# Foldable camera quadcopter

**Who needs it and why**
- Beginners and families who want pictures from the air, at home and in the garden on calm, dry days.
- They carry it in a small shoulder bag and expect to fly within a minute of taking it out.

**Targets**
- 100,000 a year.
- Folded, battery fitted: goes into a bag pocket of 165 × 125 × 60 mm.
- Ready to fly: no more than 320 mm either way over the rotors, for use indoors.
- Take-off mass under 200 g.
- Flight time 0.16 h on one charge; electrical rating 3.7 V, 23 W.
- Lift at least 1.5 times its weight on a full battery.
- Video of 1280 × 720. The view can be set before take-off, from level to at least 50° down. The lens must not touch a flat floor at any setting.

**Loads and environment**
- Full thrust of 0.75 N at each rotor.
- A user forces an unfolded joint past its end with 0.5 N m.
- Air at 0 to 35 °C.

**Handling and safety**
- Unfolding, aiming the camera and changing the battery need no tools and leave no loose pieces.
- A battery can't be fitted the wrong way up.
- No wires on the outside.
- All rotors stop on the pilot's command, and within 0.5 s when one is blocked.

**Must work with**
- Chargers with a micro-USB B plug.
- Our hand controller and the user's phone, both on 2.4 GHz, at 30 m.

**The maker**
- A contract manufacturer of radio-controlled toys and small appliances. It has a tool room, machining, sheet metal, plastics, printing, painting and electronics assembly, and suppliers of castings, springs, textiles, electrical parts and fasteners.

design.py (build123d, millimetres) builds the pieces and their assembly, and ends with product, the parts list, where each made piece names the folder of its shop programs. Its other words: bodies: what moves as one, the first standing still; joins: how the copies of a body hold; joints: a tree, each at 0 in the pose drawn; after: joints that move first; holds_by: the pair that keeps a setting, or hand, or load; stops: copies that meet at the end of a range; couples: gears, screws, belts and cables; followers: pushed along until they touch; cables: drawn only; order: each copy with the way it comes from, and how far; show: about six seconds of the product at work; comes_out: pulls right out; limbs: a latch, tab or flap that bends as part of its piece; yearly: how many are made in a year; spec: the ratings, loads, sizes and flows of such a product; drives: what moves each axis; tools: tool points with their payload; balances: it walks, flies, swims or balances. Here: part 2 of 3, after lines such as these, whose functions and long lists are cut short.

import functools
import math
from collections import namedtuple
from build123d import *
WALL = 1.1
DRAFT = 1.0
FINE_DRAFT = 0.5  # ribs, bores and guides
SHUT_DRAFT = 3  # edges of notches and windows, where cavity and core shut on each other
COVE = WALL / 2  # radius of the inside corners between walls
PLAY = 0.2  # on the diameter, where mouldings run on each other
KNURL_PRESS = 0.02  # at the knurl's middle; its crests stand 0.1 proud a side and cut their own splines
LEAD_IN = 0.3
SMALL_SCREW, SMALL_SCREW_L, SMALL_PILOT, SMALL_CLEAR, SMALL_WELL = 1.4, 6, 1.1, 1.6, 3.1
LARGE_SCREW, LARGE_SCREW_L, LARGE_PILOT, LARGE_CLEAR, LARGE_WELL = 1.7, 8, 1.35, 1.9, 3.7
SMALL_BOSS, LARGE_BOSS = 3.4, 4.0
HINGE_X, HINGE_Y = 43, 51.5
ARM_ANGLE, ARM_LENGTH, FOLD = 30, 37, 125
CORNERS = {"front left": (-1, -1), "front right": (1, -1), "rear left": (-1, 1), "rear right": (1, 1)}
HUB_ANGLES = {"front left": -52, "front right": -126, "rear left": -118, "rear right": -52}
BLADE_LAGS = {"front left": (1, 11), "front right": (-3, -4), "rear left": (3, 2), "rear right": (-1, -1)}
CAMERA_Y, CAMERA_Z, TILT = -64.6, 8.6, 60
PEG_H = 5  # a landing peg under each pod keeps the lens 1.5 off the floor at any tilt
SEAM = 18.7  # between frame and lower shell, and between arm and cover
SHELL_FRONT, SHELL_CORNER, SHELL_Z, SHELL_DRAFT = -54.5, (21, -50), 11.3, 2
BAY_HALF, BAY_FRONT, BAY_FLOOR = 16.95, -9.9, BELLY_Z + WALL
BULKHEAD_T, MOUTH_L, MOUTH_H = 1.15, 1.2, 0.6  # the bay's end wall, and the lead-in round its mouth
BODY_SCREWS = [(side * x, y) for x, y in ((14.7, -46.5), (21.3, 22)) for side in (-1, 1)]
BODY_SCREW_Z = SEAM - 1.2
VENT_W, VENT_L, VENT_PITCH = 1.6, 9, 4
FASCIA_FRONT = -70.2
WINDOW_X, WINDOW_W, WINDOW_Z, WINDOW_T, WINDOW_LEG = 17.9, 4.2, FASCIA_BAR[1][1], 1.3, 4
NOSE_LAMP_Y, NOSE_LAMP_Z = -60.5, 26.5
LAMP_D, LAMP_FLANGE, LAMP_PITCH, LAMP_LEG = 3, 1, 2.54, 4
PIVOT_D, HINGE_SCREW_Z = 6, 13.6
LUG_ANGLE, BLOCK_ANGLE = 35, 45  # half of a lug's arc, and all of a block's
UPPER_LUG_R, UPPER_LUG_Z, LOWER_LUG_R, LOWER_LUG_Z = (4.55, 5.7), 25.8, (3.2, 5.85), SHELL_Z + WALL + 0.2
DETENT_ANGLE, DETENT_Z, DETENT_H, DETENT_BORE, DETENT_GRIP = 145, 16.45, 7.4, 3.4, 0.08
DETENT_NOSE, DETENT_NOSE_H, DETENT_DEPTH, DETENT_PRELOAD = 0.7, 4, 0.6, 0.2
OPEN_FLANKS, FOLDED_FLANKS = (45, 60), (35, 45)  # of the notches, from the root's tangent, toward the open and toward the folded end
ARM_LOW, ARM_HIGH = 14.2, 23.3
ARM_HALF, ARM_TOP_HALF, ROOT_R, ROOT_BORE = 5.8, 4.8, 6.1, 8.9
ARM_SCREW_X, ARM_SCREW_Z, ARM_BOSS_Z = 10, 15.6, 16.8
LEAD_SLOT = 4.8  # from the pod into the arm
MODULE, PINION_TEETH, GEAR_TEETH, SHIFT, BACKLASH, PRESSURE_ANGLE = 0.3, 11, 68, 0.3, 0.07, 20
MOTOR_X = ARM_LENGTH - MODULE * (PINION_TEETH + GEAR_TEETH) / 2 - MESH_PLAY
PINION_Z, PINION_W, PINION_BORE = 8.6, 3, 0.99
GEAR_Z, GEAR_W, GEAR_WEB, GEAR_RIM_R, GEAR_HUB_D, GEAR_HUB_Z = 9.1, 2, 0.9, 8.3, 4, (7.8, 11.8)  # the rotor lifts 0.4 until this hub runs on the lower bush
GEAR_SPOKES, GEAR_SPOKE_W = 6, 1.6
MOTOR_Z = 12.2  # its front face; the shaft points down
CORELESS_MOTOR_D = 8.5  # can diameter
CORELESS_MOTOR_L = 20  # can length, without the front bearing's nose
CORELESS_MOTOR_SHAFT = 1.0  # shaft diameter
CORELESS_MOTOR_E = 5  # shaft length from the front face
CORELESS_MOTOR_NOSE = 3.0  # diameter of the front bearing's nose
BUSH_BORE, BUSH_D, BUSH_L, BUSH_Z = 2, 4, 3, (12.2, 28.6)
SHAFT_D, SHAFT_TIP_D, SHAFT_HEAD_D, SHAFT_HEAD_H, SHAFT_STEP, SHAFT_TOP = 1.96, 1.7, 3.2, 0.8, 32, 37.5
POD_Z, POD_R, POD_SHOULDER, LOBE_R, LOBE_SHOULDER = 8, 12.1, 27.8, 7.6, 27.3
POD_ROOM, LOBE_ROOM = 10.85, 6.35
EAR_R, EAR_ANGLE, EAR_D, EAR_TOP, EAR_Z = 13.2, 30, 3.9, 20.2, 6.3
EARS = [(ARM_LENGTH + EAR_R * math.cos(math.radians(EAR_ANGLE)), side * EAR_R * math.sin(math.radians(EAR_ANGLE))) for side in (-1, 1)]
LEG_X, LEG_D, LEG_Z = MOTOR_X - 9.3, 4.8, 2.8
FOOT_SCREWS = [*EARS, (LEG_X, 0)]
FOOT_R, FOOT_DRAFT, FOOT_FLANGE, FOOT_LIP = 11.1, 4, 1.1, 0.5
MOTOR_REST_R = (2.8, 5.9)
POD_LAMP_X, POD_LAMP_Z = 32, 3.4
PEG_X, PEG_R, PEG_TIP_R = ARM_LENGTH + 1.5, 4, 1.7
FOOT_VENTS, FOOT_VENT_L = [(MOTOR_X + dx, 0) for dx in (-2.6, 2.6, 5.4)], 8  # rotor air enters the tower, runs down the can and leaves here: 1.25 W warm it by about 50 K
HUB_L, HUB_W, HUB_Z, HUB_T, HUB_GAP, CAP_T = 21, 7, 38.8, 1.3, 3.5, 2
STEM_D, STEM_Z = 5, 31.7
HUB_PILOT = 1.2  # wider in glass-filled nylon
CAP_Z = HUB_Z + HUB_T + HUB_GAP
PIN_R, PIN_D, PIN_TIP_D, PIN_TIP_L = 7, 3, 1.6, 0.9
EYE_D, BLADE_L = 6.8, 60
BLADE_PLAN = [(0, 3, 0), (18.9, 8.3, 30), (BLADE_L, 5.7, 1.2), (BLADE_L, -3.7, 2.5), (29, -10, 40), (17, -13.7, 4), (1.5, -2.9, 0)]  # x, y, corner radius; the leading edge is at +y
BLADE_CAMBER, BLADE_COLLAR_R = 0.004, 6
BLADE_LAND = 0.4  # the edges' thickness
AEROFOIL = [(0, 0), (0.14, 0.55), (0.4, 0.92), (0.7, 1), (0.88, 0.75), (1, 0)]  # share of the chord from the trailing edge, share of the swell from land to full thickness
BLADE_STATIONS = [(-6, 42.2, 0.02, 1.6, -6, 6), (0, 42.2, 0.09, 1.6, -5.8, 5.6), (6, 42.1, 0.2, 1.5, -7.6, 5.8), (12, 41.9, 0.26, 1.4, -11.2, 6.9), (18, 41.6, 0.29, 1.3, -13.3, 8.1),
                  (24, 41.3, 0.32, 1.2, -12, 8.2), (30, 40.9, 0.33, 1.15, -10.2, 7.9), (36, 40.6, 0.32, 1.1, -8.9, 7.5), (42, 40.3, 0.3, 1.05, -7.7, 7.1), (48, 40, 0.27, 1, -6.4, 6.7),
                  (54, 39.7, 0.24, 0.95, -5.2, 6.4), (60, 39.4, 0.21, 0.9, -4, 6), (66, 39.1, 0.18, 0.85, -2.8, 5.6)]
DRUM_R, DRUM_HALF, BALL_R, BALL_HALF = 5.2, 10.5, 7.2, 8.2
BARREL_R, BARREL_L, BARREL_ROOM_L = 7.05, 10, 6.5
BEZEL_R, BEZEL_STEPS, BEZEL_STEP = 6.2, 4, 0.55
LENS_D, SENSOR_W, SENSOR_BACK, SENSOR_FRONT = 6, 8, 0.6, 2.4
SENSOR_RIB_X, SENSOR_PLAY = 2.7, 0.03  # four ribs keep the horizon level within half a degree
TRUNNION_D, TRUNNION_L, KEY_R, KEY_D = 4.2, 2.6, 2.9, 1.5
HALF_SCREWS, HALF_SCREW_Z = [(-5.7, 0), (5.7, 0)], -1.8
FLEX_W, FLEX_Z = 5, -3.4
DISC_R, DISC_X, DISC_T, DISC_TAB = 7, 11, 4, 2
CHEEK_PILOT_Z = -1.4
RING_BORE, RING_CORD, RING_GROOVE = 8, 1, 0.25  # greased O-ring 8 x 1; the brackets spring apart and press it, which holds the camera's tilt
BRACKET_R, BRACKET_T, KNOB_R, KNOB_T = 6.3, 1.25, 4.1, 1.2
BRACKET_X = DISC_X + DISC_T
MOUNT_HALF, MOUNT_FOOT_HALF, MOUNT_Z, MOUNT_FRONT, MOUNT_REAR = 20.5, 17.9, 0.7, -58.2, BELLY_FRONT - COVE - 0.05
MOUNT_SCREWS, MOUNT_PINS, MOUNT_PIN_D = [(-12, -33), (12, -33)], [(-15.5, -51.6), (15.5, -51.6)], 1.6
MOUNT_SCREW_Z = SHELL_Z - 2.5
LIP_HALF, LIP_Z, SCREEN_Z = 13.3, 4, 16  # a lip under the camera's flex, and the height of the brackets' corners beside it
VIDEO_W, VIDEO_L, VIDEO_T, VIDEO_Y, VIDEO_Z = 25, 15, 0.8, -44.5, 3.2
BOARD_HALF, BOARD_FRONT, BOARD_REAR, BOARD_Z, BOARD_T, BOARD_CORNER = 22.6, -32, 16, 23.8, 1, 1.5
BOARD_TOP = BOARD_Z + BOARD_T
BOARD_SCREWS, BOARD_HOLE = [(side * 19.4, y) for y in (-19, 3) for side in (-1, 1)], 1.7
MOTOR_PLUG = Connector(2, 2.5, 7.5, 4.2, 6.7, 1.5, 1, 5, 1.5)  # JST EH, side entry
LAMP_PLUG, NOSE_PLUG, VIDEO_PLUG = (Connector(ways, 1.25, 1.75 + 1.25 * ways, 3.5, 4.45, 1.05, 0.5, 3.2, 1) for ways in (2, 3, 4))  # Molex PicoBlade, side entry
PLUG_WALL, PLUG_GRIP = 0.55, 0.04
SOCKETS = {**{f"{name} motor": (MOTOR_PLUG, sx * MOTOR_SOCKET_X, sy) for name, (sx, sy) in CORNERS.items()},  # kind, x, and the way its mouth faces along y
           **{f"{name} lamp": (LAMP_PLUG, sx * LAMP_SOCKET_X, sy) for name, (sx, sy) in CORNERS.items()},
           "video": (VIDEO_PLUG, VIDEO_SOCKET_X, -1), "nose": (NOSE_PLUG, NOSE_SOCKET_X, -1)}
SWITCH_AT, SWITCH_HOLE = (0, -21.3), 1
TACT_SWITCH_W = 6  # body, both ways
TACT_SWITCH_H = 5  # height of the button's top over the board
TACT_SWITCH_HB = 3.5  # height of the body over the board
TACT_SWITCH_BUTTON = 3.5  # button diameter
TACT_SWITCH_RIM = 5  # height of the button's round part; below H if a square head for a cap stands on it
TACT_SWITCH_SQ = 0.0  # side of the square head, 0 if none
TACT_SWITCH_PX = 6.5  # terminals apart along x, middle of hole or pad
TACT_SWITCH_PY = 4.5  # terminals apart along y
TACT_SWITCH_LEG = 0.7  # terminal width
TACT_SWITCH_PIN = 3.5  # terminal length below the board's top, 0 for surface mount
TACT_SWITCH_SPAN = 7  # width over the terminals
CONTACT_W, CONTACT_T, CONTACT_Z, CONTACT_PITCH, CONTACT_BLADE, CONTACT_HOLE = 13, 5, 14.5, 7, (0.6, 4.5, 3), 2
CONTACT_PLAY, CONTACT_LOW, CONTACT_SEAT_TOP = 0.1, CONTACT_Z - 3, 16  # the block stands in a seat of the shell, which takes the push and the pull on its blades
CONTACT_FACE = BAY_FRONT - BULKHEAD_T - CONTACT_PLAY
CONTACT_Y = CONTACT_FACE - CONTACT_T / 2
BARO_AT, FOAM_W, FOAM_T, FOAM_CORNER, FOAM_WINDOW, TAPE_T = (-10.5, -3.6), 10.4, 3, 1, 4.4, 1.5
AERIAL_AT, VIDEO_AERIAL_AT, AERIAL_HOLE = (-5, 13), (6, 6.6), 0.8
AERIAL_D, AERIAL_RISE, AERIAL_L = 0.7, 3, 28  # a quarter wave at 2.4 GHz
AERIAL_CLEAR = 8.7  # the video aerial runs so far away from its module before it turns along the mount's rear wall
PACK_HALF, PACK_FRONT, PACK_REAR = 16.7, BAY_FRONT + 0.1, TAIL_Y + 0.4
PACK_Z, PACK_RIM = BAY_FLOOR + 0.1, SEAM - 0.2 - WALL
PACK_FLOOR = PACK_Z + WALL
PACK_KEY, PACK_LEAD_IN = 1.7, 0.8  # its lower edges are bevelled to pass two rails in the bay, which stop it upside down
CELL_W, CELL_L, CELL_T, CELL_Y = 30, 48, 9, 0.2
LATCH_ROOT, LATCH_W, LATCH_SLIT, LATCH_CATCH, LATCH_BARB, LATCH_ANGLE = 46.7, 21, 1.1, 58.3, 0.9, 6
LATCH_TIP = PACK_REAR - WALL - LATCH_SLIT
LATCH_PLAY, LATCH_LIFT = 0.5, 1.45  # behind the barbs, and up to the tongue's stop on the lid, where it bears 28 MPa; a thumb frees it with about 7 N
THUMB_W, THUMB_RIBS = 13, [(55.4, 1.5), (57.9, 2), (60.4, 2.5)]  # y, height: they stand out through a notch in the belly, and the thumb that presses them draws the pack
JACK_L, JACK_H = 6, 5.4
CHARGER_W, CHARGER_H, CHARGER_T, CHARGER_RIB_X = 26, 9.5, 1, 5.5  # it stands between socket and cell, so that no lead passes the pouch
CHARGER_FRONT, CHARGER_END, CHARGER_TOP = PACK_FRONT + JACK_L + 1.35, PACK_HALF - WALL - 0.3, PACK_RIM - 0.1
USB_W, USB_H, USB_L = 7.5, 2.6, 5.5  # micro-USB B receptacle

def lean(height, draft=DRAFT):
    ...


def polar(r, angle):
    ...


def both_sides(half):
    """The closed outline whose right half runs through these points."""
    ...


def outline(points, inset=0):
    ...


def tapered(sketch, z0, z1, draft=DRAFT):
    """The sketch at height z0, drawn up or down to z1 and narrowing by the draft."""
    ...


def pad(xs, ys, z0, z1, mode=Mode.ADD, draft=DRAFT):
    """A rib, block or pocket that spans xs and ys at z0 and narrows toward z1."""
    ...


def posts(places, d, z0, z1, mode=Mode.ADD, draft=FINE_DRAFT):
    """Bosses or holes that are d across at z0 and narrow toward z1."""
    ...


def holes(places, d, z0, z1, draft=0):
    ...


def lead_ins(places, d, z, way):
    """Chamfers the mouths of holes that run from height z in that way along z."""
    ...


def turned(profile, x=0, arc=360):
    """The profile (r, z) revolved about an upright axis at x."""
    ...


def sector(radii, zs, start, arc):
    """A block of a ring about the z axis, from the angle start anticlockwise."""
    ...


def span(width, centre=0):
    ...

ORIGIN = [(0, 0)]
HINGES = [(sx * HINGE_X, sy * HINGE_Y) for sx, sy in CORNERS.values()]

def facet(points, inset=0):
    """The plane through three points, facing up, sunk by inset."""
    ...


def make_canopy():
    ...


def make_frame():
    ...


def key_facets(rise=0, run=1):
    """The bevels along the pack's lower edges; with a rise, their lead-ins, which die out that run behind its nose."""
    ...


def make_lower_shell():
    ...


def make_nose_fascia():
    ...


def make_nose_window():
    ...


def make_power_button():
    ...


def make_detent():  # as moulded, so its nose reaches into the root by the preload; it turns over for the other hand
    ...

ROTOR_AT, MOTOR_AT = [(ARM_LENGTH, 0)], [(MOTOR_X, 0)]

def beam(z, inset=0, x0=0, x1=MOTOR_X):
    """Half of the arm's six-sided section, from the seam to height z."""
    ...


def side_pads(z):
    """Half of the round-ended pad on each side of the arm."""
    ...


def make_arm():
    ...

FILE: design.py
def notch(flanks):
    """A notch on +x of the root, whose flanks touch the detent's nose at its full depth."""
    centre = ROOT_R - DETENT_DEPTH + DETENT_NOSE
    half = lambda x, flank: (DETENT_NOSE + polar(x - centre, flank)[0]) / polar(1, flank)[1]
    floor, outside = ROOT_R - DETENT_DEPTH - 0.06, ROOT_R + 0.5
    points = [(floor, -half(floor, flanks[0])), (outside, -half(outside, flanks[0])), (outside, half(outside, flanks[1])), (floor, half(floor, flanks[1]))]
    return tapered(outline(points), ARM_LOW, SEAM, FINE_DRAFT)


@functools.cache
def make_arm_cover():  # of the arms that fold clockwise
    floor = ARM_LOW + WALL
    with BuildPart() as cover:
        add(beam(ARM_LOW))
        posts(ORIGIN, 2 * ROOT_R, SEAM, ARM_LOW, draft=FINE_DRAFT)
        add(side_pads(ARM_LOW))
        add(beam(ARM_LOW, WALL, x0=1.5), mode=Mode.SUBTRACT)
        holes(ORIGIN, ROOT_BORE, SEAM, floor, FINE_DRAFT)
        holes(ORIGIN, PIVOT_D + PLAY - 0.05, ARM_LOW, floor)
        sector(LOWER_LUG_R, (LOWER_LUG_Z, ARM_LOW), -LUG_ANGLE, 2 * LUG_ANGLE)
        chamfer(cover.edges().group_by(Axis.Z)[0].sort_by(SortBy.LENGTH)[-1], COVE)  # clears the rounded corner in the cheek
        holes(MOTOR_AT, 2 * LOBE_R + 0.4, ARM_LOW, SEAM, FINE_DRAFT)
        # a leg for the foot's third screw, with a tongue that shuts the slot in the pod and takes the arm's push to the lug
        with BuildPart():
            pad((LEG_X, MOTOR_X - 5), span(LEAD_SLOT - 0.25), floor, POD_Z, draft=FINE_DRAFT)
            holes(MOTOR_AT, 2 * LOBE_ROOM + 0.2, POD_Z, floor, FINE_DRAFT)
        posts([(LEG_X, 0)], LEG_D + 0.1, ARM_LOW, POD_Z)
        holes([(LEG_X, 0)], SMALL_PILOT + 0.05, POD_Z, EAR_Z + SMALL_SCREW_L + 1, FINE_DRAFT)
        # well of its screw, which takes the arm's boss
        posts([(ARM_SCREW_X, 0)], SMALL_WELL + 2.4, floor, ARM_BOSS_Z + 0.6)
        holes([(ARM_SCREW_X, 0)], SMALL_BOSS + 0.2, ARM_BOSS_Z + 0.6, ARM_BOSS_Z, 10)
        holes([(ARM_SCREW_X, 0)], SMALL_WELL, ARM_LOW, ARM_SCREW_Z, FINE_DRAFT)
        holes([(ARM_SCREW_X, 0)], SMALL_CLEAR, ARM_LOW, SEAM)
        # notches for the detent, open and folded
        for angle, flanks in ((DETENT_ANGLE, OPEN_FLANKS), (DETENT_ANGLE + FOLD, FOLDED_FLANKS)):
            with Locations(Rot(0, 0, angle)):
                add(notch(flanks), mode=Mode.SUBTRACT)
    return cover.part


def make_arm_cover_b():  # of the arms that fold anticlockwise
    with BuildPart() as cover:
        add(make_arm_cover())
        mirror(about=Plane.XZ, mode=Mode.REPLACE)
    return cover.part


def peg(inset=0, top=0):
    """The landing peg up to height top; with an inset, its hollow."""
    slope = (PEG_R - PEG_TIP_R) / PEG_H
    r = lambda z: PEG_R + slope * z - inset * math.hypot(1, slope)
    with BuildPart() as cone:
        add(turned([(0, inset - PEG_H), (r(inset - PEG_H), inset - PEG_H), (r(top), top), (0, top)], PEG_X))
        fillet(cone.edges().filter_by(GeomType.CIRCLE).sort_by(Axis.Z)[0], 1.5 - inset)
    return cone.part


def foot_rooms(grow=0):
    with BuildPart() as rooms:
        posts(ROTOR_AT, 2 * (POD_ROOM - 1.15 + grow), POD_Z + FOOT_LIP, WALL - grow, draft=2.5)
        posts(MOTOR_AT, 2 * (LOBE_ROOM - 0.1 + grow), POD_Z + FOOT_LIP, WALL - grow, draft=DRAFT)
        fillet(rooms.edges().group_by(Axis.Z)[0], COVE + grow)
        add(peg(WALL - grow, WALL))
    return rooms.part


def make_foot():
    flange = POD_Z - FOOT_FLANGE
    with BuildPart() as foot:
        posts(ROTOR_AT, 2 * FOOT_R, flange, 0, draft=FOOT_DRAFT)
        posts(MOTOR_AT, 2 * (LOBE_R - lean(SEAM - POD_Z)), POD_Z, 0, draft=DRAFT)
        fillet(foot.edges().group_by(Axis.Z)[0], 0.5)
        posts(ROTOR_AT, 2 * (POD_R - lean(SEAM - POD_Z)), POD_Z, flange, draft=FOOT_DRAFT)
        posts(EARS, EAR_D - 0.15, POD_Z, EAR_Z, draft=0)
        posts([(LEG_X, 0)], LEG_D + 0.1, POD_Z, LEG_Z)
        pad((LEG_X, MOTOR_X - LOBE_ROOM), span(LEG_D - 0.4), POD_Z, LEG_Z)
        posts(ROTOR_AT, 2 * POD_ROOM - 0.2, POD_Z, POD_Z + FOOT_LIP, draft=3)  # lip that centres it in the pod
        add(peg())
        add(foot_rooms(), mode=Mode.SUBTRACT)
        with BuildSketch():
            with Locations(*FOOT_VENTS):
                SlotOverall(FOOT_VENT_L, VENT_W, rotation=90)
        extrude(amount=WALL, mode=Mode.SUBTRACT)
        holes(FOOT_SCREWS, SMALL_CLEAR, EAR_Z, POD_Z)
        holes([(LEG_X, 0)], SMALL_WELL - 0.2, LEG_Z, EAR_Z, FINE_DRAFT)
        for side in (-1, 1):  # rests that keep the motor from working down out of its ribs
            pad(span(1.3, MOTOR_X), [side * r for r in MOTOR_REST_R], WALL, MOTOR_Z - PLAY, draft=FINE_DRAFT)
            pad(span(1.2, MOTOR_X), (side * (MOTOR_REST_R[1] - 0.5), side * (LOBE_ROOM + 0.3)), WALL, POD_Z, draft=FINE_DRAFT)
        pad(span(1.3, POD_LAMP_X + LAMP_FLANGE + 0.65), span(5.4), WALL, POD_LAMP_Z)  # cradle of the lamp
        with Locations((POD_LAMP_X + 2, 0, POD_LAMP_Z)):
            Cylinder(LAMP_D / 2 + 0.03, 3, rotation=(0, 90, 0), mode=Mode.SUBTRACT)
    return foot.part


# ---------------------------------------------------------------- drive


def gear_outline(teeth, shift):
    """Involute spur teeth with a tooth on +x; each of the pair gives half of the backlash."""
    pressure = math.radians(PRESSURE_ANGLE)
    pitch = MODULE * teeth / 2
    base, tip, root = pitch * math.cos(pressure), pitch + MODULE * (1 + shift), pitch - MODULE * (1.25 - shift)
    involute = lambda r: math.tan(a := math.acos(min(base / r, 1))) - a
    thickness = MODULE * (math.pi / 2 + 2 * shift * math.tan(pressure)) - BACKLASH / 2
    half = lambda r: math.degrees(thickness / (2 * pitch) + involute(pitch) - involute(r))
    start = max(base, root)
    with BuildSketch() as wheel:
        with BuildLine():
            for k in range(teeth):
                point = lambda r, side, tooth=k: polar(r, 360 * tooth / teeth + side * half(r))
                for side in (-1, 1):
                    ThreePointArc(point(start, side), point((start + tip) / 2, side), point(tip, side))
                    if root < start:
                        Line(point(root, side), point(start, side))
                RadiusArc(point(tip, -1), point(tip, 1), -tip)
                RadiusArc(point(root, 1), point(root, -1, k + 1), -root)
        make_face()
    return wheel.sketch


def make_main_gear():
    with BuildPart() as gear:
        extrude(gear_outline(GEAR_TEETH, -SHIFT).moved(Pos(0, 0, GEAR_Z)), amount=GEAR_W, dir=(0, 0, 1))
        for z, way in ((GEAR_Z, 1), (GEAR_Z + GEAR_W, -1)):
            holes(ORIGIN, 2 * GEAR_RIM_R, z, z + way * (GEAR_W - GEAR_WEB) / 2, 10)
        for z in GEAR_HUB_Z:
            posts(ORIGIN, GEAR_HUB_D, GEAR_Z + GEAR_W / 2, z, draft=DRAFT)
        with BuildSketch(Plane.XY.offset(GEAR_Z)):  # windows between the spokes
            Circle(GEAR_RIM_R - 1)
            Circle(GEAR_HUB_D / 2 + 1.2, mode=Mode.SUBTRACT)
            with PolarLocations(GEAR_RIM_R / 2, GEAR_SPOKES):
                Rectangle(GEAR_RIM_R, GEAR_SPOKE_W, mode=Mode.SUBTRACT)
        extrude(amount=GEAR_W, mode=Mode.SUBTRACT)
        holes(ORIGIN, SHAFT_D - KNURL_PRESS, *GEAR_HUB_Z)
        lead_ins(ORIGIN, SHAFT_D - KNURL_PRESS, GEAR_HUB_Z[0], 1)
    return gear.part


def shaft_profile(stock=0):
    """Headed under the gear, and knurled for gear and hub; the thinner tip lets its knurl pass through the bushes."""
    seat, r, tip = GEAR_HUB_Z[0], SHAFT_D / 2 + stock, SHAFT_TIP_D / 2
    return [(0, seat - SHAFT_HEAD_H), (SHAFT_HEAD_D / 2 - 0.2, seat - SHAFT_HEAD_H), (SHAFT_HEAD_D / 2, seat - SHAFT_HEAD_H + 0.2), (SHAFT_HEAD_D / 2, seat), (r, seat),
            (r, SHAFT_STEP - 0.3), (tip, SHAFT_STEP), (tip, SHAFT_TOP - LEAD_IN), (tip - 0.15, SHAFT_TOP), (0, SHAFT_TOP)]


def make_rotor_shaft():
    with BuildPart() as shaft:
        with BuildSketch(Plane.XZ):
            Polygon(*shaft_profile(), align=None)
        revolve(axis=Axis.Z)
    return shaft.part


# ---------------------------------------------------------------- rotor

PINS = [(-PIN_R, 0), (PIN_R, 0)]


def make_hub():
    with BuildPart() as hub:
        with BuildSketch(Plane.XY.offset(HUB_Z)):
            SlotOverall(HUB_L, HUB_W)
        extrude(amount=HUB_T, taper=DRAFT)
        posts(ORIGIN, STEM_D, HUB_Z, STEM_Z + 0.5)
        posts(ORIGIN, STEM_D - 0.12, STEM_Z + 0.5, STEM_Z, draft=45)
        posts(PINS, PIN_D, HUB_Z + HUB_T, CAP_Z)
        posts(PINS, PIN_TIP_D, CAP_Z, CAP_Z + PIN_TIP_L - 0.1, draft=5)
        posts(ORIGIN, SMALL_BOSS, HUB_Z + HUB_T, CAP_Z)
        pad(span(1.2), span(HUB_W - 0.1), HUB_Z + HUB_T, CAP_Z)  # wall between the blades' slots
        holes(ORIGIN, HUB_PILOT, CAP_Z, CAP_Z + CAP_T - SMALL_SCREW_L - 0.6)
        holes(ORIGIN, SHAFT_TIP_D - KNURL_PRESS, STEM_Z, SHAFT_TOP)
        holes(ORIGIN, SHAFT_D + 0.3, STEM_Z, SHAFT_STEP + 0.4, 25)
    return hub.part


def make_hub_cap():  # keyed on the tips of both pins, so that no torque reaches its screw
    with BuildPart() as cap:
        with BuildSketch():
            SlotOverall(HUB_L, HUB_W)
        extrude(amount=CAP_T, taper=DRAFT)
        fillet(cap.edges().group_by(Axis.Z)[-1], 0.5)
        holes(PINS, PIN_TIP_D + 0.1, 0, PIN_TIP_L, 5)
        holes(ORIGIN, SMALL_CLEAR, 0, CAP_T)
    return cap.part


def camber_line(z, pitch, y):
    return z + pitch * y - BLADE_CAMBER * y * y


def blade_sheet():
    """The twisted, cambered aerofoil that a blade is trimmed from."""
    with BuildPart() as sheet:
        for x, z, pitch, thick, trailing, leading in BLADE_STATIONS:
            chord = [(trailing + along * (leading - trailing), (BLADE_LAND + share * (thick - BLADE_LAND)) / 2 * math.hypot(1, pitch)) for along, share in AEROFOIL]
            upper, lower = ([(y, camber_line(z, pitch, y) + side * half) for y, half in chord] for side in (1, -1))
            with BuildSketch(Plane.YZ.offset(x)):
                with BuildLine():
                    for skin in (upper, lower):
                        add(Edge.make_spline([Vector(p) for p in skin], parameters=[along for along, _ in AEROFOIL]))
                    for end in (0, -1):
                        Line(upper[end], lower[end])
                make_face()
        loft()
    return sheet.part


@functools.cache
def make_blade_ccw():
    eye, middle = (HUB_Z + HUB_T + 0.1, CAP_Z - 0.1), BLADE_STATIONS[1][1]
    collar = turned([(2, eye[0] + 0.3), (EYE_D / 2 - 0.2, eye[0] + 0.3), (BLADE_COLLAR_R, middle - 0.25), (BLADE_COLLAR_R, middle + 0.05), (EYE_D / 2 - 0.2, eye[1] - 0.05), (2, eye[1] - 0.05)])
    with BuildPart() as blade:
        with BuildSketch(Plane.XY.offset(POD_SHOULDER)) as plan:
            Polygon(*[(x, y) for x, y, _ in reversed(BLADE_PLAN)], align=None)
            for x, y, r in BLADE_PLAN:
                if r:
                    fillet(plan.vertices().sort_by_distance((x, y, 0))[0], r)
        extrude(amount=20)
        add(blade_sheet() + collar, mode=Mode.INTERSECT)  # the collar blends it into the eye
        posts(ORIGIN, EYE_D, *eye, draft=0)
        holes(ORIGIN, PIN_D + PLAY, *eye)
    return blade.part

def make_blade_cw():
    with BuildPart() as blade:
        add(make_blade_ccw())
        mirror(about=Plane.XZ, mode=Mode.REPLACE)
    return blade.part


# ---------------------------------------------------------------- camera: its halves are drawn with the lens toward +z and y up


def drum(inset, side):
    """One half of the drum and the ball at its middle."""
    ball, neck, shoulder = BALL_R - inset, DRUM_R - inset, BALL_HALF - inset
    with BuildPart() as half:
        with BuildSketch() as profile:
            Polygon(*both_sides([(DRUM_HALF + 1, 0), (DRUM_HALF + 1, neck), (shoulder, neck), (shoulder - 1, ball)]), align=None)
            fillet(profile.vertices().group_by(Axis.Y)[-1], 2 - inset)
        revolve(axis=Axis.X)
        pad(span(2 * (DRUM_HALF - inset)), span(20), 0, side * 10, Mode.INTERSECT, FINE_DRAFT)
    return half.part


def trunnion_seats():
    """In each end a bore for the cheek's pin, and over it a slot whose sides stop the tilt on the cheek's key."""
    with BuildPart() as seats:
        with BuildSketch(*(Plane.YZ.offset(x) for x in span(2 * DRUM_HALF - WALL))):
            Circle(TRUNNION_D / 2 + 0.1)
            Rectangle(KEY_R + KEY_D / 2 + 0.1, 2 * KEY_R * math.sin(math.radians(TILT / 2)) + KEY_D, align=(Align.MIN, Align.CENTER))
        extrude(amount=WALL / 2 + 0.1, both=True)
    return seats.part


def make_camera_front():
    with BuildPart() as front:
        add(drum(0, 1))
        posts(ORIGIN, 2 * BARREL_R, 0, BARREL_L, draft=FINE_DRAFT)
        fillet(front.edges().sort_by(Axis.Z)[-1], 0.4)
        with BuildPart(mode=Mode.SUBTRACT):  # the room inside, less the screws' bosses and the ribs that square the sensor
            add(drum(WALL, 1))
            posts(ORIGIN, 2 * (BARREL_R - WALL - 0.05), 0, BARREL_ROOM_L)
            holes(HALF_SCREWS, SMALL_BOSS - 0.1, BARREL_ROOM_L, 0, FINE_DRAFT)
            face, shrunk = SENSOR_W / 2 + SENSOR_PLAY - lean(BARREL_ROOM_L - SENSOR_FRONT, FINE_DRAFT), lean(BARREL_ROOM_L - LEAD_IN, FINE_DRAFT)
            for x in span(2 * SENSOR_RIB_X):
                for side in (-1, 1):
                    pad(span(1.15, x), (side * face, side * BALL_R), BARREL_ROOM_L, LEAD_IN, Mode.SUBTRACT, FINE_DRAFT)
                    pad(span(1.15 - 2 * shrunk, x), (side * (face + shrunk), side * BALL_R), LEAD_IN, 0, Mode.SUBTRACT, 40)
        for k in range(BEZEL_STEPS):
            holes(ORIGIN, 2 * BEZEL_R - k * (2 * BEZEL_R - LENS_D) / BEZEL_STEPS, BARREL_L - k * BEZEL_STEP, BARREL_L - (k + 1) * BEZEL_STEP, 25)
        holes(ORIGIN, LENS_D + 0.1, BARREL_ROOM_L, BARREL_L)
        add(trunnion_seats(), mode=Mode.SUBTRACT)
        holes(HALF_SCREWS, SMALL_PILOT, 0, HALF_SCREW_Z + SMALL_SCREW_L + 1)
    return front.part


def make_camera_back():
    inside = BALL_R - WALL
    with BuildPart() as back:
        add(drum(0, -1))
        with BuildPart(mode=Mode.SUBTRACT):  # the room inside, less the screws' wells, two ribs and one that backs the sensor
            add(drum(WALL, -1))
            holes(HALF_SCREWS, SMALL_WELL + 2.1, -BALL_R, -SENSOR_BACK - 0.1, FINE_DRAFT)
            holes(HALF_SCREWS, SMALL_BOSS - 0.2, -SENSOR_BACK - 0.1, 0, FINE_DRAFT)
            for side in (-1, 1):
                pad(span(3), (side * (inside - 1.3), side * BALL_R), -BALL_R, 0, Mode.SUBTRACT)
            pad(span(SENSOR_W), span(1.3), -BALL_R, -SENSOR_BACK, Mode.SUBTRACT)
        add(trunnion_seats(), mode=Mode.SUBTRACT)
        for side in (-1, 1):  # tongues that centre it in the front half
            pad(span(2.2), (side * (inside - 1.15), side * (inside - 0.1)), 0, 1, draft=3)
        holes(HALF_SCREWS, SMALL_WELL, -BALL_R, HALF_SCREW_Z, FINE_DRAFT)
        holes(HALF_SCREWS, SMALL_CLEAR, HALF_SCREW_Z, 0)
        pad(span(FLEX_W + 1), span(1.4, FLEX_Z), -BALL_R, 0, Mode.SUBTRACT)  # for the flex
    return back.part


def make_camera_cheek():  # drawn with the face toward the camera at z = 0 and its key toward +x
    face = WALL + RING_GROOVE
    with BuildPart() as cheek:
        posts(ORIGIN, 2 * DISC_R, DISC_T, 0, draft=DRAFT)
        fillet(cheek.edges().sort_by(Axis.Z)[0], 0.3)
        holes(ORIGIN, 2 * (DISC_R - WALL - 0.3), DISC_T, face, DRAFT)
        with BuildSketch():
            Circle(RING_BORE / 2 + RING_CORD + 0.15)
            Circle(RING_BORE / 2 - 0.15, mode=Mode.SUBTRACT)
        extrude(amount=RING_GROOVE, mode=Mode.SUBTRACT)
        posts(ORIGIN, SMALL_BOSS, face, DISC_T)
        posts(ORIGIN, TRUNNION_D, 0, -TRUNNION_L + LEAD_IN)
        posts(ORIGIN, TRUNNION_D - 0.04, -TRUNNION_L + LEAD_IN, -TRUNNION_L, draft=45)
        with BuildSketch():
            with Locations((KEY_R / 2, 0)):
                SlotCenterToCenter(KEY_R, KEY_D)
        extrude(amount=-TRUNNION_L + 0.6)
        pad((DISC_R - WALL - 0.3, DISC_R - 0.2), span(DISC_TAB), DISC_T, DISC_T + 1)  # clocks it in the bracket
        holes(ORIGIN, SMALL_PILOT, DISC_T, CHEEK_PILOT_Z)
    return cheek.part


def mount_tub(inset, front):
    slope = (MOUNT_HALF - MOUNT_FOOT_HALF) / (SHELL_Z - MOUNT_Z)
    with BuildPart() as tub:
        with BuildSketch(Plane.XZ.offset(-MOUNT_REAR)) as section:
            Polygon(*both_sides([(MOUNT_FOOT_HALF - inset * (1 - slope), MOUNT_Z + inset), (MOUNT_HALF - inset, SHELL_Z)]), align=None)
            fillet(section.vertices().group_by(Axis.Y)[0], max(1.6 - inset, COVE + 0.1))
        extrude(amount=MOUNT_REAR - front, dir=(0, -1, 0))
        pad(span(60), (front, MOUNT_REAR - inset), SHELL_Z, 0, Mode.INTERSECT)
    return tub.part


def make_camera_mount():
    floor = MOUNT_Z + WALL
    with BuildPart() as bracket:
        with BuildSketch(Plane.YZ.offset(BRACKET_X - 0.1)):
            with Locations((CAMERA_Y, CAMERA_Z)):
                Circle(BRACKET_R)
                with Locations(Rot(0, 0, 90 + TILT / 2) * Pos(DISC_R, 0)):
                    Rectangle(2 * (WALL + 0.4), DISC_TAB + 0.1, mode=Mode.SUBTRACT)
            Polygon((CAMERA_Y, CAMERA_Z - BRACKET_R), (MOUNT_FRONT, floor - 0.5), (SHELL_FRONT + 0.5, floor - 0.5), (SHELL_FRONT + 0.5, SHELL_Z),
                    (SHELL_FRONT - 0.4, SHELL_Z), (SHELL_FRONT - 0.4, SCREEN_Z), (CAMERA_Y + 4, SCREEN_Z), (CAMERA_Y + 4, SHELL_Z), (CAMERA_Y, SHELL_Z), align=None)
        extrude(amount=2)
        pad((BRACKET_X - lean(CAMERA_Z, FINE_DRAFT), BRACKET_X + BRACKET_T), span(200), 0, 20, Mode.INTERSECT, FINE_DRAFT)
        with Locations(Plane.YZ * Pos(CAMERA_Y, CAMERA_Z)):
            posts(ORIGIN, 2 * KNOB_R, BRACKET_X + 1, BRACKET_X + BRACKET_T + KNOB_T, draft=15)
            holes(ORIGIN, SMALL_WELL, BRACKET_X + BRACKET_T + KNOB_T, BRACKET_X + BRACKET_T, DRAFT)
            holes(ORIGIN, SMALL_CLEAR, BRACKET_X - 1, BRACKET_X + 2)
    with BuildPart() as room:  # a bulkhead behind the camera divides it
        add(mount_tub(WALL, MOUNT_FRONT - 1))
        pad(span(50), (SHELL_FRONT, SHELL_FRONT + 1.3), MOUNT_Z, SHELL_Z, Mode.SUBTRACT, FINE_DRAFT)
        fillet([edge for end in room.faces().sort_by(Axis.Y)[1:] if abs(end.normal_at().Y) > 0.9 for edge in end.edges().sort_by(Axis.Z)[:-1]], COVE)
    with BuildPart() as mount:
        add(mount_tub(0, MOUNT_FRONT))
        add(room.solids(), mode=Mode.SUBTRACT)
        pad(span(FLEX_W + 3), span(5, SHELL_FRONT), SHELL_Z, floor + 0.6, Mode.SUBTRACT)  # notch for the camera's flex
        for side in (-1, 1):  # slots that leave the brackets free to spring
            pad((side * LIP_HALF, side * (BRACKET_X - 0.2)), (MOUNT_FRONT - 1, SHELL_FRONT), 0, floor + COVE, Mode.SUBTRACT, 0)
        pad(span(2 * LIP_HALF), (MOUNT_FRONT, MOUNT_FRONT + WALL), floor, LIP_Z, draft=FINE_DRAFT)  # hides the flex, and clears the camera by 0.7 at any tilt
        add([bracket.part, bracket.part.mirror(Plane.YZ)])
        # inside
        posts(MOUNT_SCREWS, LARGE_WELL + 2.2, floor, SHELL_Z)
        holes(MOUNT_SCREWS, LARGE_WELL, MOUNT_Z, MOUNT_SCREW_Z, FINE_DRAFT)
        holes(MOUNT_SCREWS, LARGE_CLEAR, MOUNT_Z, SHELL_Z)
        for x, y in MOUNT_PINS:
            pad(span(2, x), (SHELL_FRONT + 0.5, y + 1), floor, SHELL_Z, draft=FINE_DRAFT)
            pad(span(1.1, math.copysign(VIDEO_W / 2 - 1.5, x)), span(VIDEO_L - 3, VIDEO_Y), floor, VIDEO_Z)
        posts(MOUNT_PINS, MOUNT_PIN_D, SHELL_Z, SHELL_Z + 1.4, draft=5)
        with BuildSketch(Plane.XY.offset(MOUNT_Z)):
            with Locations((0, VIDEO_Y)), GridLocations(VENT_PITCH, 0, 5, 1):
                SlotOverall(VENT_L + 2, VENT_W, rotation=90)
            with Locations(*BODY_SCREWS[:2]):  # for the front body screws and their driver
                Circle(LARGE_WELL / 2)
        extrude(amount=WALL, mode=Mode.SUBTRACT)
    return mount.part


# ---------------------------------------------------------------- battery pack


def pack_plan(inset=0):
    with BuildSketch() as plan:
        with Locations((0, (PACK_FRONT + PACK_REAR) / 2)):
            RectangleRounded(2 * (PACK_HALF - inset), PACK_REAR - PACK_FRONT - 2 * inset, 1.8 - inset)
    return plan.sketch


def pack_body(inset=0):
    """The case's outside; with an inset, the room in it."""
    with BuildPart() as body:
        add(tapered(pack_plan(inset), PACK_RIM, PACK_Z + inset, FINE_DRAFT))
        for points in key_facets():
            split(bisect_by=facet(points, -inset), keep=Keep.TOP)
    return body.part


def pack_openings():
    """Notches for the contact socket in the case's nose, and for the charging socket in its side."""
    with BuildPart() as notches:
        pad(span(CONTACT_W + 0.1 + 2 * lean(JACK_H, SHUT_DRAFT)), span(6, PACK_FRONT), PACK_RIM, PACK_RIM - JACK_H, draft=SHUT_DRAFT)
        pad(span(4, PACK_HALF), span(USB_H + 0.2 + 2 * lean(USB_W, SHUT_DRAFT), CHARGER_FRONT - USB_H / 2), PACK_RIM, CHARGER_TOP - USB_W - 0.15, draft=SHUT_DRAFT)
    return notches.part


def make_battery_case():
    nose = [(0, PACK_FRONT, PACK_Z + PACK_LEAD_IN), (1, PACK_FRONT, PACK_Z + PACK_LEAD_IN), (0, PACK_FRONT + 2 * PACK_LEAD_IN, PACK_Z)]
    wall, back, charger_end = (PACK_FRONT + JACK_L, CHARGER_FRONT), CHARGER_FRONT + CHARGER_T, CHARGER_END - CHARGER_W
    with BuildPart() as room:  # less a wall that backs the socket, and two ribs behind the cell
        add(pack_body(WALL))
        pad((-PACK_HALF, CONTACT_W / 2 + 2.5), (wall[0] + 0.05, wall[1] - 0.05), PACK_FLOOR, PACK_RIM - 1.5, Mode.SUBTRACT, FINE_DRAFT)
        for side in (-1, 1):
            pad(span(1.15, side * (LATCH_W / 2 + 2.3)), (CELL_Y + CELL_L + 0.3, PACK_REAR), PACK_FLOOR, PACK_RIM - JACK_H, Mode.SUBTRACT, FINE_DRAFT)
        fillet(room.edges().filter_by(lambda edge: edge.bounding_box().max.Z < PACK_FLOOR + PACK_KEY), COVE)
    with BuildPart() as case:
        add(pack_body())
        for points in (nose, *key_facets(PACK_LEAD_IN, 3 * PACK_LEAD_IN)):
            split(bisect_by=facet(points), keep=Keep.TOP)
        add([room.part, pack_openings()], mode=Mode.SUBTRACT)
        with BuildPart(mode=Mode.SUBTRACT):  # slit round the latch's tongue; at its tip it runs along the rear wall
            with BuildSketch(Plane.XY.offset(PACK_Z)):
                with Locations((0, LATCH_ROOT)):
                    Rectangle(LATCH_W + 2 * LATCH_SLIT, LATCH_TIP - LATCH_ROOT + LATCH_SLIT, align=(Align.CENTER, Align.MIN))
                    Rectangle(LATCH_W, LATCH_TIP - LATCH_ROOT, align=(Align.CENTER, Align.MIN), mode=Mode.SUBTRACT)
            extrude(amount=WALL + 2 * COVE)
            add(tapered(pack_plan(WALL), PACK_RIM, PACK_Z, FINE_DRAFT), mode=Mode.INTERSECT)
        barb = (LATCH_W - THUMB_W) / 2 - 0.8
        with BuildSketch(*(Plane.YZ.offset(x) for x in span(LATCH_W - barb))):  # a barb with a ramp on each side of the thumb's ribs
            Polygon((LATCH_CATCH - 4.5, PACK_Z), (LATCH_CATCH - 1, PACK_Z - LATCH_BARB), (LATCH_CATCH, PACK_Z - LATCH_BARB), (LATCH_CATCH, PACK_Z), align=None)
        extrude(amount=barb / 2, both=True)
        for y, height in THUMB_RIBS:
            pad(span(THUMB_W), span(1.3, y), PACK_Z, PACK_Z - height, draft=3)
        posts([(0, LATCH_TIP - 1.3)], 2.2, PACK_FLOOR, PACK_RIM - LATCH_LIFT)  # stops the tongue on the lid
        # the wall is notched for the socket's leads; ribs carry socket and charger and keep the cell off them
        pad(span(CONTACT_PITCH + 2.4), span(3, wall[0] + 0.7), PACK_RIM, CONTACT_Z - 1.2, Mode.SUBTRACT)
        pad((charger_end - 1.4, charger_end - 0.1), (wall[1] - 0.6, CELL_Y - 0.1), PACK_FLOOR, PACK_RIM - 1.5, draft=FINE_DRAFT)  # takes the push of the charging plug
        for side in (-1, 1):
            rib = span(1.2, side * CHARGER_RIB_X)
            pad(rib, (PACK_FRONT + 0.7, wall[0] + 0.6), PACK_FLOOR, PACK_RIM - JACK_H, draft=FINE_DRAFT)
            pad(rib, (wall[1] - 0.6, back + 0.6), PACK_FLOOR, CHARGER_TOP - CHARGER_H, draft=FINE_DRAFT)
            pad(rib, (back + 0.05, CELL_Y - 0.1), PACK_FLOOR, CONTACT_Z, draft=FINE_DRAFT)
    return case.part


def make_battery_lid():
    top = PACK_RIM + WALL
    with BuildPart() as lid:
        add(tapered(pack_plan(), PACK_RIM, top, 10))
        split(bisect_by=facet([(0, PACK_FRONT, top - MOUTH_H), (1, PACK_FRONT, top - MOUTH_H), (0, PACK_FRONT + MOUTH_L, top)]), keep=Keep.BOTTOM)
        for side in (-1, 1):  # ribs that locate it in the case
            pad((side * (PACK_HALF - WALL - 0.1), side * (PACK_HALF - WALL - 1.1)), (CELL_Y + 1, PACK_REAR - WALL - 0.6), PACK_RIM, PACK_RIM - 1, draft=3)
            pad((side * (CONTACT_W / 2 + 1), side * (PACK_HALF - 3)), span(1, PACK_FRONT + WALL + 0.6), PACK_RIM, PACK_RIM - 1, draft=3)
    return lid.part


# ---------------------------------------------------------------- flight board


def socket_place(name):
    """The middle of a socket's row of pins, on the board's top, with its mouth toward +y."""
    kind, x, way = SOCKETS[name]
    return Pos(x, (BOARD_REAR if way > 0 else BOARD_FRONT) - way * kind.mouth, BOARD_TOP) * Rot(0, 0, 90 - 90 * way)


def pin_row(kind):
    return [((kind.ways - 1) / 2 - k) * kind.pitch for k in range(kind.ways)]


def make_flight_board():
    with BuildPart() as board:
        with BuildSketch():
            with Locations((0, (BOARD_FRONT + BOARD_REAR) / 2)):
                RectangleRounded(2 * BOARD_HALF, BOARD_REAR - BOARD_FRONT, BOARD_CORNER)
        extrude(amount=BOARD_T)
        holes(BOARD_SCREWS, BOARD_HOLE, 0, BOARD_T)
        for name, (kind, middle, _) in SOCKETS.items():
            holes([(middle + x, socket_place(name).position.Y) for x in pin_row(kind)], kind.hole, 0, BOARD_T)
        holes([(x, CONTACT_Y) for x in span(CONTACT_PITCH)], CONTACT_HOLE, 0, BOARD_T)
        holes([AERIAL_AT], AERIAL_HOLE, 0, BOARD_T)
        with Locations(SWITCH_AT), GridLocations(TACT_SWITCH_PX, TACT_SWITCH_PY, 2, 2):
            holes(ORIGIN, SWITCH_HOLE, 0, BOARD_T)
    return board.part


def make_barometer_tape():  # a frame of double-sided foam tape, higher than the sensor, so that no glue comes near its port
    with BuildPart() as tape:
        with BuildSketch():
            RectangleRounded(FOAM_W, FOAM_W, FOAM_CORNER)
            RectangleRounded(FOAM_WINDOW, FOAM_WINDOW, FOAM_CORNER, mode=Mode.SUBTRACT)
        extrude(amount=TAPE_T)
    return tape.part


def make_barometer_foam():  # dry, open cells over the tape's window keep the rotors' gusts off the sensor
    with BuildPart() as foam:
        with BuildSketch():
            RectangleRounded(FOAM_W, FOAM_W, FOAM_CORNER)
        extrude(amount=FOAM_T)
    return foam.part


# ---------------------------------------------------------------- bought parts


def screw(d, length):
    """Pan head, cross recess, thread-forming."""
    head, high = 0.95 * d, 0.83 * d
    with BuildPart() as part:
        with BuildSketch(Plane.XZ):
            with BuildLine():
                Polyline((0.62 * d, high), (0, high), (0, -length), (0.15, -length), (d / 2, 0.8 * d - length), (d / 2, 0), (head, 0), (head, 0.5 * high))
                RadiusArc((head, 0.5 * high), (0.62 * d, high), -0.45 * d)
            make_face()
        revolve(axis=Axis.Z)
        with PolarLocations(0, 2, angular_range=180):
            pad(span(d), span(0.3 * d), high, 0.45 * high, Mode.SUBTRACT, 10)
    return part.part


def make_small_screw():
    return screw(SMALL_SCREW, SMALL_SCREW_L)


def make_large_screw():
    return screw(LARGE_SCREW, LARGE_SCREW_L)


def make_coreless_motor_can():
    with BuildPart() as can:
        with Locations((0, 0, -CORELESS_MOTOR_L / 2)):
            Cylinder(CORELESS_MOTOR_D / 2, CORELESS_MOTOR_L)
        fillet(can.edges().group_by(Axis.Z)[-1], 0.4)  # drawn can: rounded at the front, rolled over the plastic cap at the rear
        with Locations((0, 0, 0.2)):
            Cylinder(CORELESS_MOTOR_NOSE / 2, 0.6)
        with Locations((0, 0, -CORELESS_MOTOR_L)):
            Cylinder(CORELESS_MOTOR_D / 2 - 0.5, 0.8, mode=Mode.SUBTRACT)  # the rear cap lies 0.4 inside the rim
        with PolarLocations(CORELESS_MOTOR_D * 0.3, 3, 90):
            Hole(0.35, 0.6)  # vent dimples
        with Locations((0, 0, 0.5)):
            Hole(CORELESS_MOTOR_SHAFT / 2 + 0.03, CORELESS_MOTOR_L - 1.5)
    return can.part


def make_coreless_motor_shaft():
    with BuildPart() as shaft:
        with Locations((0, 0, CORELESS_MOTOR_E)):
            Cylinder(CORELESS_MOTOR_SHAFT / 2, CORELESS_MOTOR_E + CORELESS_MOTOR_L - 3, align=(Align.CENTER, Align.CENTER, Align.MAX))
        chamfer(shaft.edges().group_by(Axis.Z)[-1], 0.1)
    return shaft.part


def make_pinion():  # the motor's maker presses it on, with the shaft's end on an anvil, before the brush cap is closed
    with BuildPart() as pinion:
        extrude(gear_outline(PINION_TEETH, SHIFT), amount=PINION_W, dir=(0, 0, 1))
        holes(ORIGIN, PINION_BORE, 0, PINION_W)
        holes(ORIGIN, CORELESS_MOTOR_SHAFT + 0.3, PINION_W, PINION_W - 0.3, 45)
    return pinion.part


def make_bush():
    with BuildPart() as bush:
        posts(ORIGIN, BUSH_D, 0, BUSH_L, draft=0)
        holes(ORIGIN, BUSH_BORE, 0, BUSH_L)
        chamfer(bush.edges().filter_by(GeomType.CIRCLE), 0.1)
    return bush.part


def make_lamp():
    with BuildPart() as lamp:
        posts(ORIGIN, LAMP_D, 0, 5.16, draft=0)
        fillet(lamp.edges().sort_by(Axis.Z)[-1], 1.4)
        posts(ORIGIN, LAMP_D + 0.8, 0, LAMP_FLANGE, draft=0)
        for x in span(LAMP_PITCH):
            pad(span(0.5, x), span(0.5), 0, -LAMP_LEG, draft=0)
    return lamp.part


def make_friction_ring():
    with BuildPart() as ring:
        Torus((RING_BORE + RING_CORD) / 2, RING_CORD / 2)
    return ring.part


def make_camera_module():
    with BuildPart() as module:
        pad(span(SENSOR_W), span(SENSOR_W), -SENSOR_BACK, SENSOR_FRONT, draft=0)
        posts(ORIGIN, LENS_D + 1, SENSOR_FRONT, BARREL_ROOM_L, draft=0)
        posts(ORIGIN, LENS_D, BARREL_ROOM_L, BARREL_ROOM_L + 0.5, draft=0)
        holes(ORIGIN, 1.6, BARREL_ROOM_L + 0.5, BARREL_ROOM_L + 0.2, 45)
    return module.part


def make_video_module():
    with BuildPart() as module:
        pad(span(VIDEO_W), span(VIDEO_L), 0, VIDEO_T, draft=0)
        pad((1, 11), (-4, 4.5), VIDEO_T, VIDEO_T + 1.6, draft=0)  # shield over the radio and the encoder
        pad(span(FLEX_W + 2), (-VIDEO_L / 2, -VIDEO_L / 2 + 3), VIDEO_T, VIDEO_T + 1.1, draft=0)  # socket of the flex
        pad((-9, -4), (-2.5, 2), VIDEO_T, VIDEO_T + 0.9, draft=0)  # flash
        holes([VIDEO_AERIAL_AT], AERIAL_HOLE, 0, VIDEO_T)
    return module.part


def aerial_wire(*corners):
    with BuildPart() as aerial:
        with BuildLine() as path:
            FilletPolyline((0, 0, -VIDEO_T), (0, 0, AERIAL_RISE), *((x, y, AERIAL_RISE) for x, y in corners), radius=2)
        with BuildSketch(Plane.XY.offset(-VIDEO_T)):
            Circle(AERIAL_D / 2)
        sweep(path=path.line)
    return aerial.part


def make_aerial():
    return aerial_wire((0, AERIAL_L))


def make_video_aerial():
    return aerial_wire((0, AERIAL_CLEAR), (AERIAL_CLEAR - AERIAL_L, AERIAL_CLEAR))


def make_socket(kind=MOTOR_PLUG):
    inside = (kind.mouth - kind.depth, kind.mouth)
    with BuildPart() as socket:
        pad(span(kind.width), (-kind.back, kind.mouth), 0, kind.height, draft=0)
        pad(span(kind.width - 2 * PLUG_WALL), inside, PLUG_WALL, kind.height - PLUG_WALL, Mode.SUBTRACT, 0)
        pad(span(kind.pitch + 0.2), inside, kind.height / 2, kind.height, Mode.SUBTRACT, 0)  # keyway
        posts([(x, 0) for x in pin_row(kind)], kind.hole - 0.15, 0, -BOARD_T - 1.6, draft=0)
    return socket.part


def make_plug(kind=MOTOR_PLUG):
    inside, wall = (kind.mouth - kind.depth, kind.mouth), PLUG_WALL - PLUG_GRIP / 2
    with BuildPart() as plug:
        pad(span(kind.width - 2 * wall), inside, wall, kind.height - wall, draft=0)
        pad(span(kind.width - 0.3), (kind.mouth, kind.mouth + kind.out), 0.2, kind.height - 0.2, draft=0)
        pad(span(kind.pitch), inside, kind.height / 2, kind.height - 0.2, draft=0)  # key
    return plug.part


def make_tact_switch_body():
    side, pin = TACT_SWITCH_W / 2, TACT_SWITCH_PX / 2
    leg = [(side - 0.3, 1), (side - 0.3, 1.3), (side + 0.7, 1.3), (side + 0.7, 0.3), (TACT_SWITCH_SPAN / 2, 0.3), (TACT_SWITCH_SPAN / 2, 0), (side + 0.4, 0), (side + 0.4, 1)]
    if TACT_SWITCH_PIN:  # kinked, so that it holds in the board until it is soldered
        leg = [(side - 0.3, 1), (side - 0.3, 1.3), (pin + 0.15, 1.3), (pin + 0.15, 0), (TACT_SWITCH_SPAN / 2, -1), (pin + 0.15, -2), (pin + 0.1, -TACT_SWITCH_PIN),
               (pin - 0.1, -TACT_SWITCH_PIN), (pin - 0.15, -2), (TACT_SWITCH_SPAN / 2 - 0.3, -1), (pin - 0.15, 0), (pin - 0.15, 1)]
    with BuildPart() as body:
        with Locations((0, 0, (TACT_SWITCH_HB - 0.4) / 2)):
            Box(TACT_SWITCH_W, TACT_SWITCH_W, TACT_SWITCH_HB - 0.4)
        with Locations((0, 0, TACT_SWITCH_HB - 0.2)):
            Box(TACT_SWITCH_W - 0.3, TACT_SWITCH_W - 0.3, 0.4)  # the steel cover
        with Locations(*[(s * 0.38 * TACT_SWITCH_W, t * 0.38 * TACT_SWITCH_W, TACT_SWITCH_HB + 0.1) for s in (-1, 1) for t in (-1, 1)]):
            Cylinder(0.07 * TACT_SWITCH_W, 0.2)  # the pegs that rivet it on
        with Locations((0, 0, TACT_SWITCH_HB)):
            Cylinder(TACT_SWITCH_BUTTON / 2 + 0.1, 2.6, mode=Mode.SUBTRACT)
        for y in (-TACT_SWITCH_PY / 2, TACT_SWITCH_PY / 2):
            with BuildSketch(Plane.XZ.offset(y)):
                with BuildLine():
                    Polyline(*leg, close=True)
                make_face()
                mirror(about=Plane.YZ)
            extrude(amount=TACT_SWITCH_LEG / 2, both=True)
    return body.part


def make_tact_switch_button():
    with BuildPart() as button:
        with Locations((0, 0, TACT_SWITCH_HB - 0.8)):
            Cylinder(TACT_SWITCH_BUTTON / 2, TACT_SWITCH_RIM - TACT_SWITCH_HB + 0.8, align=(Align.CENTER, Align.CENTER, Align.MIN))
        chamfer(button.faces().sort_by(Axis.Z)[-1].edges(), 0.15)
        if TACT_SWITCH_SQ:
            with Locations((0, 0, (TACT_SWITCH_RIM + TACT_SWITCH_H) / 2)):
                Box(TACT_SWITCH_SQ, TACT_SWITCH_SQ, TACT_SWITCH_H - TACT_SWITCH_RIM)  # a cap presses onto it
    return button.part


def contact_blades(mode, grow=0):
    thick, long, high = CONTACT_BLADE
    for x in span(CONTACT_PITCH):
        pad(span(thick + grow, x), (CONTACT_FACE, BAY_FRONT + long + 3 * grow), *span(high + 3 * grow, CONTACT_Z), mode, 0)


def make_battery_contacts():
    with BuildPart() as contacts:
        pad(span(CONTACT_W), span(CONTACT_T, CONTACT_Y), CONTACT_LOW, BOARD_Z, draft=0)
        chamfer(contacts.edges().group_by(Axis.Z)[0], 0.6)
        contact_blades(Mode.ADD)
        posts([(x, CONTACT_Y) for x in span(CONTACT_PITCH)], CONTACT_HOLE - 0.2, BOARD_Z, BOARD_TOP + 1, draft=0)
    return contacts.part


def make_battery_jack():
    with BuildPart() as jack:
        pad(span(CONTACT_W), (PACK_FRONT, PACK_FRONT + JACK_L), PACK_RIM - JACK_H, PACK_RIM, draft=0)
        contact_blades(Mode.SUBTRACT, 0.06)
    return jack.part


def make_cell():
    with BuildPart() as cell:
        pad(span(CELL_W), (0, CELL_L), 0, CELL_T, draft=0)
        fillet(cell.edges(), 1.5)
    return cell.part


def make_charger():
    mouth, usb_z, back = PACK_HALF - 0.15, CHARGER_TOP - USB_W / 2, CHARGER_FRONT + CHARGER_T
    with BuildPart() as charger:
        pad((CHARGER_END - CHARGER_W, CHARGER_END), (CHARGER_FRONT, back), CHARGER_TOP - CHARGER_H, CHARGER_TOP, draft=0)
        pad((mouth - USB_L, mouth), (CHARGER_FRONT - USB_H, CHARGER_FRONT), *span(USB_W, usb_z), draft=0)
        pad((mouth - USB_L + 1, mouth), (CHARGER_FRONT - USB_H + 0.35, CHARGER_FRONT - 0.35), *span(USB_W - 0.6, usb_z), Mode.SUBTRACT, 0)
        pad((mouth - USB_L + 1, mouth - 0.8), (CHARGER_FRONT - 2, CHARGER_FRONT - 1.4), *span(5, usb_z), draft=0)
        for x in (0, 12):  # protection switches and charging chip
            pad(span(4.4, x), (back, back + 0.9), *span(6, usb_z), draft=0)
    return charger.part


# ---------------------------------------------------------------- places

BODY = Pos(0, 0, PEG_H)
HANDS = {name: sx * sy for name, (sx, sy) in CORNERS.items()}  # 1: the rotor turns anticlockwise from above, and the arm folds clockwise
ARM_TURNS = {name: math.degrees(math.atan2(sy * polar(1, ARM_ANGLE)[1], sx * polar(1, ARM_ANGLE)[0])) for name, (sx, sy) in CORNERS.items()}
ARMS = {name: BODY * Pos(sx * HINGE_X, sy * HINGE_Y) * Rot(0, 0, ARM_TURNS[name]) for name, (sx, sy) in CORNERS.items()}
SHAFTS = {name: arm * Pos(ARM_LENGTH, 0) for name, arm in ARMS.items()}
MOTORS = {name: arm * Pos(MOTOR_X, 0) for name, arm in ARMS.items()}
HUBS = {name: Pos(shaft.position) * Rot(0, 0, HUB_ANGLES[name]) for name, shaft in SHAFTS.items()}
BLADES = {name: [hub * Rot(0, 0, 180 * k) * Pos(PIN_R, 0) * Rot(0, 0, lag) for k, lag in enumerate(BLADE_LAGS[name])] for name, hub in HUBS.items()}
DETENTS = [arm * Pos(0, 0, DETENT_Z) * Rot(0, 0, HANDS[name] * DETENT_ANGLE) * Rot(90 - 90 * HANDS[name], 0, 0) for name, arm in ARMS.items()]
CAMERA = BODY * Pos(0, CAMERA_Y, CAMERA_Z) * Rot(90, 0, 0)
CHEEKS = [BODY * Location(Plane((side * DISC_X, CAMERA_Y, CAMERA_Z), x_dir=(0, *polar(1, 90 + TILT / 2)), z_dir=(side, 0, 0))) for side in (-1, 1)]
NOSE_LAMPS = [BODY * Pos(side * WINDOW_X, NOSE_LAMP_Y, NOSE_LAMP_Z) * Rot(90, 0, 0) for side in (-1, 1)]
POD_LAMP = Pos(POD_LAMP_X, 0, POD_LAMP_Z) * Rot(0, 90, 0) * Rot(0, 0, 90)
FROM_BELOW = Rot(180, 0, 0)
VIDEO = BODY * Pos(0, VIDEO_Y, VIDEO_Z)
SWITCH = BODY * Pos(*SWITCH_AT, BOARD_Z) * FROM_BELOW
PLUGS = {name: BODY * socket_place(name) for name in SOCKETS}

if __name__ == "__main__":
    arm, cover, cover_b, foot, detent = make_arm(), make_arm_cover(), make_arm_cover_b(), make_foot(), make_detent()
    can, motor_shaft, pinion, gear, shaft, bush = make_coreless_motor_can(), make_coreless_motor_shaft(), make_pinion(), make_main_gear(), make_rotor_shaft(), make_bush()
    hub, cap, blade_ccw, blade_cw = make_hub(), make_hub_cap(), make_blade_ccw(), make_blade_cw()
    window, cheek, ring, lamp = make_nose_window(), make_camera_cheek(), make_friction_ring(), make_lamp()
    socket, plug, lamp_socket, lamp_plug = make_socket(), make_plug(), make_socket(LAMP_PLUG), make_plug(LAMP_PLUG)
    small, large = make_small_screw(), make_large_screw()
    assembly = Compound(children=[
        BODY * make_frame(),  # Frame-1
        BODY * make_lower_shell(),  # Lower shell-1
        BODY * make_canopy(),  # Canopy-1
        BODY * make_nose_fascia(),  # Nose fascia-1
        *[BODY * Pos(side * WINDOW_X, FASCIA_FRONT, WINDOW_Z) * window for side in (-1, 1)],  # Nose window
        *[place * lamp for place in NOSE_LAMPS],  # Nose lamp
        BODY * Pos(*SWITCH_AT) * make_power_button(),  # Power button-1
        *[place * detent for place in DETENTS],  # Detent
        *[BODY * Pos(x, y, HINGE_SCREW_Z) * FROM_BELOW * large for x, y in HINGES],  # Hinge screw
        *[BODY * Pos(x, y, BODY_SCREW_Z) * FROM_BELOW * large for x, y in BODY_SCREWS],  # Body screw
        *[place * arm for place in ARMS.values()],  # Arm
        *[place * cover for name, place in ARMS.items() if HANDS[name] > 0],  # Arm cover
        *[place * cover_b for name, place in ARMS.items() if HANDS[name] < 0],  # Arm cover B

        *[place * Pos(ARM_SCREW_X, 0, ARM_SCREW_Z) * FROM_BELOW * small for place in ARMS.values()],  # Cover screw
        *[place * foot for place in ARMS.values()],  # Foot
        *[place * Pos(x, y, EAR_Z) * FROM_BELOW * small for place in ARMS.values() for x, y in FOOT_SCREWS],  # Foot screw
        *[place * POD_LAMP * lamp for place in ARMS.values()],  # Pod lamp
        *[place * Pos(0, 0, MOTOR_Z) * FROM_BELOW * can for place in MOTORS.values()],  # Motor can
        *[place * Pos(0, 0, MOTOR_Z) * FROM_BELOW * motor_shaft for place in MOTORS.values()],  # Motor shaft
        *[place * Pos(0, 0, PINION_Z) * pinion for place in MOTORS.values()],  # Pinion
        *[place * Rot(0, 0, 180 / GEAR_TEETH) * gear for place in SHAFTS.values()],  # Main gear
        *[place * shaft for place in SHAFTS.values()],  # Rotor shaft
        *[place * Pos(0, 0, z) * bush for place in SHAFTS.values() for z in BUSH_Z],  # Bush
        *[place * hub for place in HUBS.values()],  # Hub
        *[place * Pos(0, 0, CAP_Z) * cap for place in HUBS.values()],  # Hub cap
        *[place * Pos(0, 0, CAP_Z + CAP_T) * small for place in HUBS.values()],  # Hub screw
        *[place * blade_ccw for name in CORNERS if HANDS[name] > 0 for place in BLADES[name]],  # Blade CCW
        *[place * blade_cw for name in CORNERS if HANDS[name] < 0 for place in BLADES[name]],  # Blade CW
        BODY * make_camera_mount(),  # Camera mount-1
        *[BODY * Pos(x, y, MOUNT_SCREW_Z) * FROM_BELOW * large for x, y in MOUNT_SCREWS],  # Mount screw
        *[place * cheek for place in CHEEKS],  # Camera cheek
        *[place * Pos(0, 0, (RING_GROOVE + DRUM_HALF - DISC_X) / 2) * ring for place in CHEEKS],  # Friction ring
        *[place * Pos(0, 0, DISC_T + BRACKET_T) * small for place in CHEEKS],  # Cheek screw
        CAMERA * make_camera_front(),  # Camera front-1
        CAMERA * make_camera_back(),  # Camera back-1
